**Hand-over after the customer visit: adapter for the inlet of a dry vacuum pump**

The customer services dry pumps on process tools. He needs a short vacuum adapter that joins two kinds of flange and carries three side ports for a gauge, nitrogen purge and a leak detector. He takes 500 a year. It is a mid-priced product: cost matters, but a leak costs him more.

**It must fit**
- Gap in the line: 76.2 mm, seal face to seal face. Nominal bore 60 mm, with no narrowing.
- Pump side: ASA 2 inch flange, 152.4 mm outside, with an O-ring (88.5 x 3.53 mm) in its own groove. Four 19 mm holes on 120.65 ±0.13 mm. His M16 bolts suit a flange 12.7 mm thick.
- Line side: ISO-K 63 to ISO 1609, held by claw clamps: 95 mm outside, 12 mm thick, recess 70 to 70.2 mm wide and 4.5 mm deep, claw groove 80 to 90 mm wide and 2 mm deep.
- Ports: metal gasket face seal. His lines end in male fittings that cannot turn: 1/4 inch at the left and front, 1/2 inch at the right, 90 ±0.5 degrees apart. The front port points between two bolts. The back faces a panel.

**It must do**
- Stay within 90 mm of the centre line at the ports.
- Weigh 2.5 kg at most; it is fitted with one hand.
- Let the fitter see and wipe each port's seal face with the adapter in place.
- Take a 150 N push by hand on any port's seal head, in any direction, hot or cold.
- Hold 1e-8 mbar to 1 bar absolute, at -20 to 150 °C.
- Leak less than 1e-8 mbar·l/s of helium in total.
- Resist nitrogen, helium and dry, dilute exhaust with chlorine or hydrogen fluoride.
- Keep the line-side seal face covered in the store. The cover comes off by hand.

Centring ring, clamps, bolts and gaskets are the customer's own.

## Design

**What is fixed and what is open**

The brief fixes both flange faces, the bore, the height and the port threads. What remains is the body between the flanges, how the ports join it, and how every joint stays tight. The flanges take 12.7 and 12 mm of the 76.2 mm, so the ports have 51.5 mm of height.

Two loads count. Air presses on the outside with 1 bar. A hand pushes a port with 150 N, and the long, thin 1/4 inch port feels that most. At 150 °C the steel of the ports yields at about 130 MPa instead of 170, so the hot case governs.

**A thin tube between two flanges**

One piece turned from bar would need no flange welds. But a blank 150 mm across and 76.2 mm long weighs 10.6 kg, and most of it would become swarf.

A thick-walled body would give the ports deep sockets. It could be 74 mm outside within the mass limit. But between the flanges that adds about 0.4 kg over a thin tube, nearly all the mass to spare, on an adapter fitted with one hand.

Ports drilled through the edge of the bolted flange would free the body altogether, but the 1/2 inch gland is 15.2 mm across its weld end and the flange is 12.7 mm thick.

So the body is a tube, 65 mm outside with a 2.5 mm wall, which gives the 60 mm bore. Common 63.5 x 1.65 mm tube has the bore too, but it is too thin to seat the large port, as shown below. For outside pressure the long-tube formula, 2E/(1-ν²)·(t/D)³ with t/D = 2.5/62.5, gives about 27 MPa, or 270 bar against 1.

**Steel that suits the gas and the weld**

The two flanges and the tube are stainless 304. Aluminium would be lighter, but it cannot be fusion welded to stainless port fittings. The bought glands are 316L, their nuts 316. 304 stands the exhaust while it is dry; damp chlorine or fluoride pits it.

**Ports with a loose nut**

The customer's male fittings cannot turn, so a thread cut into the body is no use. Each port is a bought socket weld gland with a captive female nut that spins and slides on its neck. The nut's lip pulls on the gland's collar and draws the bead onto the gasket. On the small thread an eighth of a turn moves it 1.411/8 = 0.18 mm.

The gland's length follows from wiping the seal. The small nut is 20.6 mm long. Slid back against the tube, its mouth lies 32.5 + 20.6 = 53.1 mm from the centre line. A gland 31 mm long, standing at 30.8 mm, puts its bead at 61.8 mm, so 8.7 mm stands bare. The large gland is 36 mm long and bares 11.9 mm. Pulled forward, the large nut reaches 82 mm from the centre line at the edge of its mouth.

Length costs strength. A push at mid-head on the small gland acts 29.4 mm from the seat. The chamfered weld end is 8.5 mm outside and 6.4 mm inside, with a section modulus of 40.9 mm³. So 150 x 29.4 / 40.9 = 108 MPa, against 130 hot. Six millimetres more would use up the margin. The large gland sees about 37 MPa.

**Every weld on the vacuum side**

A weld outside would leave the gap between gland and wall open to the vacuum, and gas trapped there would seep out for hours. All five welds are therefore made from the bore, and the gaps open to the air.

Each gland stands on a flat seat cut into the tube. At the crown 0.8 mm of wall is left under the seat, as a lip that melts into the gland's end. The large seat is 15.3 mm across and the tube's curve falls 0.9 mm over half that width. The seat is 1.7 mm deep at the crown, which leaves 0.8 mm of rim at the sides. In the 1.65 mm wall the same lip leaves a seat only 0.85 mm deep, and it would run out at the sides.

Because the bore is round, the lip of the large hole would thicken from 0.8 to 1.5 mm round its edge. A bevel from inside brings it to an even 0.5 mm, so the weld meets the same edge all round.

**Port height and direction**

The port axes lie 37 mm above the pump face. The large nut's corners sweep a radius of 15.6 mm, which leaves 8.7 mm to the bolted flange and 11.6 mm to the clamp flange, where the claws hook in. The bolt holes sit at 45 degrees to the ports, so each port points between two bolts.

**Two flanges, two socket depths**

Both flanges take the tube in a 65.4 mm socket that squares it before welding. In the bolted flange the socket is 6.35 mm deep, half the thickness. The same depth in the clamp flange would leave 12 - 4.5 - 6.35 = 1.15 mm under the recess, and the weld would sink into the floor of the recess. There the socket is 3 mm deep, which leaves 4.5 mm.

The pump-side face is smooth, because the mate has the groove.

**Making 500 a year**

Casting needs tooling and risks pores that leak. Both flanges are turned from bar. The claw groove is turned with its flange's socket, the bolt holes are milled between the two chuckings, and each seal face is turned last, in the same chucking as its bore or recess. The tube is sawn from stock and squared on the lathe; its ports are milled in an indexing V-block, which sets the 90 degrees.

Glands, nuts and cover are bought. The nuts are silver plated inside against galling. The cover is the stock ISO-K 63 cap in LDPE. A bead in its skirt, 94.4 mm across, stretches over the 95 mm rim.

**Order of assembly**

1. Slide each nut onto its gland from the weld end. The collar will not pass the nut's lip, so this cannot wait.
2. Clamp the glands on their seats and weld them inside. The port axes lie about 30 mm from either end of the tube, within reach of the torch.
3. Weld on the bolted flange, then the clamp flange, each with a chill plate on its seal face.
4. Clean and passivate in citric acid, since nitric acid would strip the nuts' silver. Gauge the seal faces, recess and bolt circle, and helium test.
5. Press on the cap.

**Check against the brief**

- Height 76.2 mm, bolt pattern, 12.7 mm thickness and ISO-K 63 sizes: met as drawn. The rim is 150 mm, inside the mate's 152.4. The recess is drawn at 70 mm, the smallest size allowed, so its tolerance must run upward only, to 70.2. Recess, bolt circle (±0.13 mm) and seal faces are gauged after welding.
- Bore: 60 mm as drawn, with nothing to spare. Weld beads must lie flush: to be tested.
- Ports: sizes, sides and turning nuts met. The angles are 90 degrees as drawn; ±0.5 after welding is to be tested.
- Within 90 mm: met, 82 mm with the large nut forward.
- Mass: met. 242 cm³ of steel at 7.9 g/cm³ is 1.91 kg; with 0.17 kg of bought parts, 2.1 kg.
- Seal faces bared for wiping: met, by 8.7 and 11.9 mm.
- 150 N on a port: met in the gland, 108 MPa against 130 hot. The tube wall round a port is estimated at 120 MPa; it and the weld are to be tested.
- 1 bar outside: met. Holding 1e-8 mbar: to be tested.
- Leak: to be tested. Passing each of the five welds only below 1.33e-9 mbar·l/s would keep their sum below 6.7e-9.
- Temperature, -20 to 150 °C: met by the steel pieces. The cap must be off in service.
- Gases: met only while dry. Purge before venting.
- Line-side seal face covered: met by the cap. Taking it off by hand: to be tested.
- Cost: not costed.

Weak spots remain. A long gauge on a small port has more leverage than a hand on the head, so it needs its own support. The M16 heads reach 46.5 mm from the centre line, under the clamp flange's 47.5 mm rim, so the bolts need a spanner from the side, not a socket from above. A 27 mm open spanner is about 58 mm across its head, too wide to swing over the bolted flange, so it reaches the large nut best from above. The cap covers one face only; the ports and the underside rely on clean packing.

design.py (build123d, millimetres) builds the pieces and their assembly, and ends with product, the parts list, where each made piece names the folder of its shop programs. Its other words: bodies: what moves as one, the first standing still; joins: how the copies of a body hold; joints: a tree, each at 0 in the pose drawn; holds_by: the pair that keeps a setting, or hand, or load; loose: taken away before the rest moves; flexible: thin and springy; stops: copies that meet at the end of a range; order: each copy with the way it comes from, and how far; show: about six seconds of the product at work; part_of: the larger machine; yearly: how many are made in a year; spec: the ratings, loads, sizes and flows of such a product.

FILE: design.py
"""Dry pump inlet adapter: ASA 2 inch flange to ISO-K 63, with three face seal ports."""
from math import radians, sqrt, tan
from types import SimpleNamespace

from build123d import *


HEIGHT = 76.2  # seal face to seal face
EDGE = 0.3  # edge break

# Tube: its wall carries a hand's push on a port, with the bore 60 clear
TUBE_D, TUBE_WALL = 65, 2.5
BORE = TUBE_D - 2 * TUBE_WALL
SOCKET_D = TUBE_D + 0.4  # weld sockets of both flanges

# Bolted flange: ASA 2 inch (ASME B16.5 class 150 pattern), smooth face for the mate's O-ring
ASA_D, ASA_T, ASA_CHAMFER = 150, 12.7, 0.8
BOLT_CIRCLE, BOLT_D, BOLTS, BOLT_START, BOLT_CHAMFER = 120.65, 19, 4, 45, 0.5
ASA_SOCKET = 6.35  # depth

# Clamp flange: ISO 1609, ISO-K 63
ISO_D, ISO_T, ISO_CHAMFER = 95, 12, 0.5
RECESS_D, RECESS_DEPTH = 70, 4.5  # takes the centring ring
CLAW_IN, CLAW_OUT, CLAW_DEPTH = 80, 90, 2  # groove for the claw clamps
ISO_SOCKET = 3  # depth: shallow, to keep the weld away from the recess

ISO_Z = HEIGHT - ISO_T
TUBE_Z = ASA_T - ASA_SOCKET
TUBE_L = ISO_Z + ISO_SOCKET - TUBE_Z

# Ports: metal gasket face seal, female, 1/4 inch (9/16-18 UNF) and 1/2 inch (7/8-14 UNF)
SMALL = SimpleNamespace(
    size="1/4", length=31, head=11.4, collar=12.65, neck=8.9,  # gland
    bore=4.6, bead=7.85,  # its seal face
    socket=6.4, socket_l=5.5, seat=9,  # its weld end, and the counterbore that takes it
    nut=20.6, flats=19.05, tail=18, tail_l=2.5, thread=14.29, pitch=1.411,  # nut
    lip_bore=9.1, core=12.9, to_bead=12.7)  # inside the nut
LARGE = SimpleNamespace(
    size="1/2", length=36, head=18.8, collar=20, neck=15.2,  # gland
    bore=10.2, bead=14.5,  # its seal face
    socket=12.8, socket_l=7.5, seat=15.3,  # its weld end, and the counterbore that takes it
    nut=22.4, flats=27, tail=25.5, tail_l=2.5, thread=22.23, pitch=1.814,  # nut
    lip_bore=15.5, core=20.4, to_bead=14.2)  # inside the nut
PORTS = {"left": (SMALL, 180), "front": (SMALL, 270), "right": (LARGE, 0)}  # size, bearing round the tube
PORT_Z = 37
WELD_LIP = 0.8  # wall left under the flat seat of a gland; the weld melts it into the gland's end
WELD_LAND = 0.5  # the lip is bevelled from the bore to this even edge
SEAT_R = BORE / 2 + WELD_LIP

# Socket weld glands, ordered faced to length
HEAD_L, COLLAR_END = 3.3, 4.8  # from the bead's crest
BEAD_H, BEAD_R = 0.4, 0.8
COLLAR_CONE = 0.5
NECK_LEAD = 0.2  # leads the weld end into nut and seat

# Nuts
NUT_SLOPE, LEAD_IN = 30, 0.5  # cones at both ends of the hexagon; chamfer of the thread
TEST_D, TEST_Z = 2, 7  # two leak test holes, from the nut's back
THREAD_Z = 8.5  # the thread runs out at the gasket, which its crests centre on the bead
NUT_GAP, NUT_TURN = 2, 65
NUT_R = TUBE_D / 2 + NUT_GAP

# Dust cap for ISO-K 63
CAP_D, CAP_SKIRT, CAP_R, CAP_DRAFT = 98.4, 5.6, 2, 1
CAP_WALL = 1.3
GRIP_D, GRIP_R, GRIP_Z = 94.4, 1.5, 3.5  # bead inside the skirt, as moulded: the flange's rim stretches it

UP = (Align.CENTER, Align.CENTER, Align.MIN)


def circles(part, d):
    """The round edges of diameter d, from the lowest up."""
    return part.edges().filter_by(GeomType.CIRCLE).filter_by(lambda e: abs(2 * e.radius - d) < 0.001).sort_by(Axis.Z)


def radial(side, r, z=PORT_Z):
    """A place on a port's axis at radius r; its z axis points away from the tube."""
    return Rot(0, 0, PORTS[side][1]) * Location((r, 0, z), (0, 90, 0))


def lip(port):
    """Thickness of the nut's lip, which pulls on the gland's collar."""
    return port.nut - port.to_bead - COLLAR_END


def make_bolted_flange():
    """Seal face at z = 0, weld socket on top."""
    with BuildPart() as flange:
        Cylinder(ASA_D / 2, ASA_T, align=UP)
        with Locations((0, 0, ASA_T)):
            CounterBoreHole(BORE / 2, SOCKET_D / 2, ASA_SOCKET)
            with PolarLocations(BOLT_CIRCLE / 2, BOLTS, BOLT_START):
                Hole(BOLT_D / 2)
        chamfer(circles(flange, ASA_D), ASA_CHAMFER)
        chamfer(circles(flange, BOLT_D), BOLT_CHAMFER)
        chamfer([circles(flange, BORE)[0], circles(flange, SOCKET_D)[-1]], EDGE)
    return flange.part


def make_clamp_flange():
    """Weld socket and claw groove at z = 0, seal face on top."""
    with BuildPart() as flange:
        Cylinder(ISO_D / 2, ISO_T, align=UP)
        with Locations((0, 0, ISO_T)):
            CounterBoreHole(BORE / 2, RECESS_D / 2, RECESS_DEPTH)
        Cylinder(SOCKET_D / 2, ISO_SOCKET, align=UP, mode=Mode.SUBTRACT)
        with BuildSketch():
            Circle(CLAW_OUT / 2)
            Circle(CLAW_IN / 2, mode=Mode.SUBTRACT)
        extrude(amount=CLAW_DEPTH, mode=Mode.SUBTRACT)
        chamfer(circles(flange, ISO_D), ISO_CHAMFER)
        chamfer([circles(flange, RECESS_D)[-1], *(circles(flange, d)[0] for d in (SOCKET_D, CLAW_IN, CLAW_OUT))], EDGE)
    return flange.part


def make_tube():
    """Each port is a hole as wide as the gland's socket, with a flat seat outside and a weld bevel inside."""
    with BuildPart() as tube:
        Cylinder(TUBE_D / 2, TUBE_L, align=UP)
        Hole(BORE / 2)
        chamfer(circles(tube, TUBE_D), EDGE)
        for side, (port, _) in PORTS.items():
            with Locations(radial(side, TUBE_D / 2, PORT_Z - TUBE_Z)):
                CounterBoreHole(port.socket / 2, port.seat / 2, TUBE_WALL - WELD_LIP, 2 * TUBE_WALL)
            with Locations(radial(side, SEAT_R - WELD_LAND - TUBE_WALL, PORT_Z - TUBE_Z)):
                Cone(port.socket / 2 + TUBE_WALL, port.socket / 2, TUBE_WALL, align=UP, mode=Mode.SUBTRACT)
    return tube.part


def make_gland(port):
    """From z = 0 up: neck with its socket, collar, head and seal bead."""
    crest = port.length
    steps = [(port.neck, 0, crest - COLLAR_END), (port.collar, crest - COLLAR_END, crest - HEAD_L),
             (port.head, crest - HEAD_L, crest - BEAD_H)]
    with BuildPart() as gland:
        for d, low, high in steps:
            with Locations((0, 0, low)):
                Cylinder(d / 2, high - low, align=UP)
        with Locations((0, 0, crest - BEAD_R)):
            Torus(port.bead / 2, BEAD_R)
        Hole(port.bore / 2)
        Cylinder(port.socket / 2, port.socket_l, align=UP, mode=Mode.SUBTRACT)
        chamfer([circles(gland, d)[-1] for d in (port.head, port.bore)], EDGE)
        chamfer(circles(gland, port.collar)[-1], COLLAR_CONE)
        chamfer(circles(gland, port.neck)[0], NECK_LEAD)
    return gland.part


def nut_outline(port):
    """Radius and height of the turned outline, whose two cones cut the hexagon's corners."""
    tail, rim, land = port.tail / 2, port.flats / sqrt(3) + EDGE, port.flats / 2 - EDGE
    slope = tan(radians(NUT_SLOPE))
    return [(tail, 0), (tail, port.tail_l), (rim, port.tail_l + (rim - tail) * slope),
            (rim, port.nut - (rim - land) * slope), (land, port.nut)]


def make_nut(port):
    """Round tail and lip at z = 0, threaded mouth on top."""
    with BuildPart() as nut:
        with BuildSketch(Plane.XZ):
            Polygon((0, 0), *nut_outline(port), (0, port.nut), align=None)
        revolve(axis=Axis.Z)
        with BuildSketch():
            RegularPolygon(port.flats / 2, 6, major_radius=False)
        extrude(amount=port.nut, mode=Mode.INTERSECT)
        with Locations((0, 0, port.nut)):
            CounterBoreHole(port.lip_bore / 2, port.core / 2, port.nut - lip(port))
            Hole(port.thread / 2, port.nut - THREAD_Z)
        with Locations((0, 0, TEST_Z)):
            Cylinder(TEST_D / 2, port.flats, rotation=(90, 0, 0), mode=Mode.SUBTRACT)
        chamfer(circles(nut, port.thread)[-1], LEAD_IN)
        chamfer(circles(nut, port.tail)[0], EDGE)
    return nut.part


def make_small_gland():
    return make_gland(SMALL)


def make_large_gland():
    return make_gland(LARGE)


def make_small_nut():
    return make_nut(SMALL)


def make_large_nut():
    return make_nut(LARGE)


def make_dust_cap():
    """The underside of the lid at z = 0, the skirt hanging down."""
    outer, inner, lean = CAP_D / 2, CAP_D / 2 - CAP_WALL, tan(radians(CAP_DRAFT))
    with BuildPart() as cap:
        with BuildSketch(Plane.XZ) as section:
            Polygon((0, 0), (inner - CAP_SKIRT * lean, 0), (inner, -CAP_SKIRT), (outer, -CAP_SKIRT),
                    (outer - (CAP_SKIRT + CAP_WALL) * lean, CAP_WALL), (0, CAP_WALL), align=None)
            inside, outside = (level.sort_by(Axis.X)[-1] for level in section.vertices().group_by(Axis.Y)[1:])
            fillet(outside, CAP_R)
            fillet(section.vertices().sort_by_distance(inside)[0], CAP_R - CAP_WALL)
        revolve(axis=Axis.Z)
        with BuildPart():
            with Locations((0, 0, -GRIP_Z)):
                Torus(GRIP_D / 2 + GRIP_R, GRIP_R)
                Cylinder(inner + CAP_WALL / 2, CAP_SKIRT, mode=Mode.INTERSECT)
    return cap.part


if __name__ == "__main__":
    small_gland, small_nut, turned = make_small_gland(), make_small_nut(), Rot(0, 0, NUT_TURN)
    assembly = Compound(children=[
        Location((0, 0, 0)) * make_bolted_flange(),  # Bolted flange-1
        Location((0, 0, TUBE_Z)) * make_tube(),  # Tube-1
        Location((0, 0, ISO_Z)) * make_clamp_flange(),  # Clamp flange-1
        radial("left", SEAT_R) * small_gland,  # Small gland-1
        radial("front", SEAT_R) * small_gland,  # Small gland-2
        radial("right", SEAT_R) * make_large_gland(),  # Large gland-1
        radial("left", NUT_R) * turned * small_nut,  # Small nut-1
        radial("front", NUT_R) * turned * small_nut,  # Small nut-2
        radial("right", NUT_R) * turned * make_large_nut(),  # Large nut-1
        Location((0, 0, HEIGHT)) * make_dust_cap(),  # Dust cap-1
    ])

GLAND = {"left": "Small gland-1", "front": "Small gland-2", "right": "Large gland-1"}
NUT = {"left": "Small nut-1", "front": "Small nut-2", "right": "Large nut-1"}
# TIG welds to the tube, from the vacuum side, all round and 1.5 deep: at the ports with 316L filler, through the lip and the
# socket's wall, each gland clamped on its seat; at the flanges with a chill plate clamped on the seal face
WELDED = ["Bolted flange-1", "Clamp flange-1", *GLAND.values()]
OUT = {side: Plane(radial(side, 0)).z_dir for side in PORTS}
CREST = {side: SEAT_R + port.length for side, (port, _) in PORTS.items()}
TRAVEL = {side: CREST[side] - COLLAR_END - lip(port) - NUT_R for side, (port, _) in PORTS.items()}

product = {
    "name": "ISO-63 dry pump inlet adapter",
    "yearly": 500,
    "part_of": "foreline of a dry vacuum pump",
    "pieces": {
        "Bolted flange": {"folder": "bolted_flange", "material": "stainless steel 304", "finish": "stainless steel"},
        "Tube": {"folder": "tube", "material": "stainless steel 304", "finish": "stainless steel"},
        "Clamp flange": {"folder": "clamp_flange", "material": "stainless steel 304", "finish": "stainless steel"},
        **{f"{name} gland": {"bought": f"face seal {port.size} socket weld gland, {port.length} long, electropolished, with polished bead",
                             "material": "stainless steel 316L", "finish": "stainless steel", "grams": grams}
           for name, port, grams in (("Small", SMALL, 12), ("Large", LARGE, 30))},
        **{f"{name} nut": {"bought": f"face seal {port.size} female nut, silver plated inside",
                           "material": "stainless steel 316", "finish": "stainless steel", "grams": grams,
                           "threads": [{"male": False, "d": port.thread, "pitch": port.pitch,
                                        "from": [0, 0, port.nut], "to": [0, 0, THREAD_Z]}]}
           for name, port, grams in (("Small", SMALL, 27), ("Large", LARGE, 48))},
        "Dust cap": {"bought": "ISO-K 63 flange dust cap", "material": "LDPE", "grams": 11, "flexible": True,
                     "finish": "#dcdde2 plastic"},  # milky translucent
    },
    "bodies": {"weldment": ["Tube-1", *WELDED], **{f"{side} nut": [NUT[side]] for side in PORTS}, "cap": ["Dust cap-1"]},
    "joins": [[copy, "Tube-1", "weld"] for copy in WELDED],
    "joints": [
        # The nuts spin and slide freely; only the male fitting that they screw onto sets them
        *({"name": side, "type": "turn-slide", "on": "weldment", "moves": f"{side} nut", "at": radial(side, NUT_R).position,
           "axis": OUT[side], "range": [-NUT_GAP, TRAVEL[side]]} for side in PORTS),
        {"name": "cap", "type": "slide", "on": "weldment", "moves": "cap", "at": [0, 0, HEIGHT], "axis": [0, 0, 1],
         "range": [0, 40], "loose": True, "holds_by": ["Dust cap-1", "Clamp flange-1"]},
    ],
    "stops": [{"joint": f"{side}.slide", "at": at, "between": [NUT[side], other]}
              for side in PORTS for at, other in ((-NUT_GAP, "Tube-1"), (TRAVEL[side], GLAND[side]))],
    "order": [
        {"put": ["Tube-1"]},
        *(step for side in PORTS for step in (
            {"group": side, "steps": [{"put": [GLAND[side]]}, {"put": [NUT[side]], "from": -OUT[side], "travel": 30}]},
            {"put": [f"@{side}"], "from": OUT[side], "travel": 10})),
        {"put": ["Bolted flange-1"], "from": [0, 0, -1], "travel": 15},
        {"put": ["Clamp flange-1"], "from": [0, 0, 1], "travel": 15},
        {"put": ["Dust cap-1"], "from": [0, 0, 1], "travel": 15},
    ],
    "show": [
        {"move": {"cap": 40}, "seconds": 1},
        {"move": {f"{side}.slide": TRAVEL[side] for side in PORTS}, "seconds": 1.2},
        {"move": {f"{side}.turn": 360 for side in PORTS}, "seconds": 2},
        {"move": {f"{side}.slide": 0 for side in PORTS}, "seconds": 1},
        {"move": {"cap": 0}, "seconds": 0.8},
    ],
    "spec": {
        "size": [ASA_D, ASA_D, HEIGHT + CAP_WALL], "grams": 2100,
        "mates": [
            ["Clamp flange-1", "ISO-K63 flange", [0, 0, HEIGHT], [0, 0, 1]],
            ["Bolted flange-1", f"PCD {BOLT_CIRCLE}", [0, 0, 0], [0, 0, -1]],  # ASA 2 inch flange, named by its bolt circle
            *([GLAND[side], f"face seal {port.size} gland", radial(side, CREST[side]).position, OUT[side]]
              for side, (port, _) in PORTS.items()),
            *([NUT[side], f"face seal {port.size} female nut", radial(side, NUT_R + port.nut).position, OUT[side]]
              for side, (port, _) in PORTS.items()),
        ],
        "vacuum": ["Tube-1", *WELDED], "wetted": ["Tube-1", *WELDED],
        "meets": ["N2", "He", "Cl2", "HF"],  # purge, leak test, and the dry, dilute process exhaust
        "mbar": 1e-8, "bake_c": 150, "range_c": [-20, 150],  # in service, with the cap off
        "loads": [
            {"in": "Tube-1", "bar": 1},  # the atmosphere, which presses from outside
            *({"on": GLAND[side], "newtons": 150, "way": [0, 0, -1], "at": radial(side, CREST[side] - HEAD_L / 2).position}
              for side in PORTS),  # a hand on each gland's head
        ],
        "flows": [  # as vented; in service these passages are under vacuum
            {"of": "nitrogen", "bar": 1, "in": [0, 0, HEIGHT - RECESS_DEPTH], "out": [0, 0, 1], "bore": 60},
            *({"of": "nitrogen", "bar": 1, "in": radial(side, CREST[side] - 1).position, "out": [0, 0, 1], "bore": port.bore}
              for side, (port, _) in PORTS.items()),
        ],
    },
}
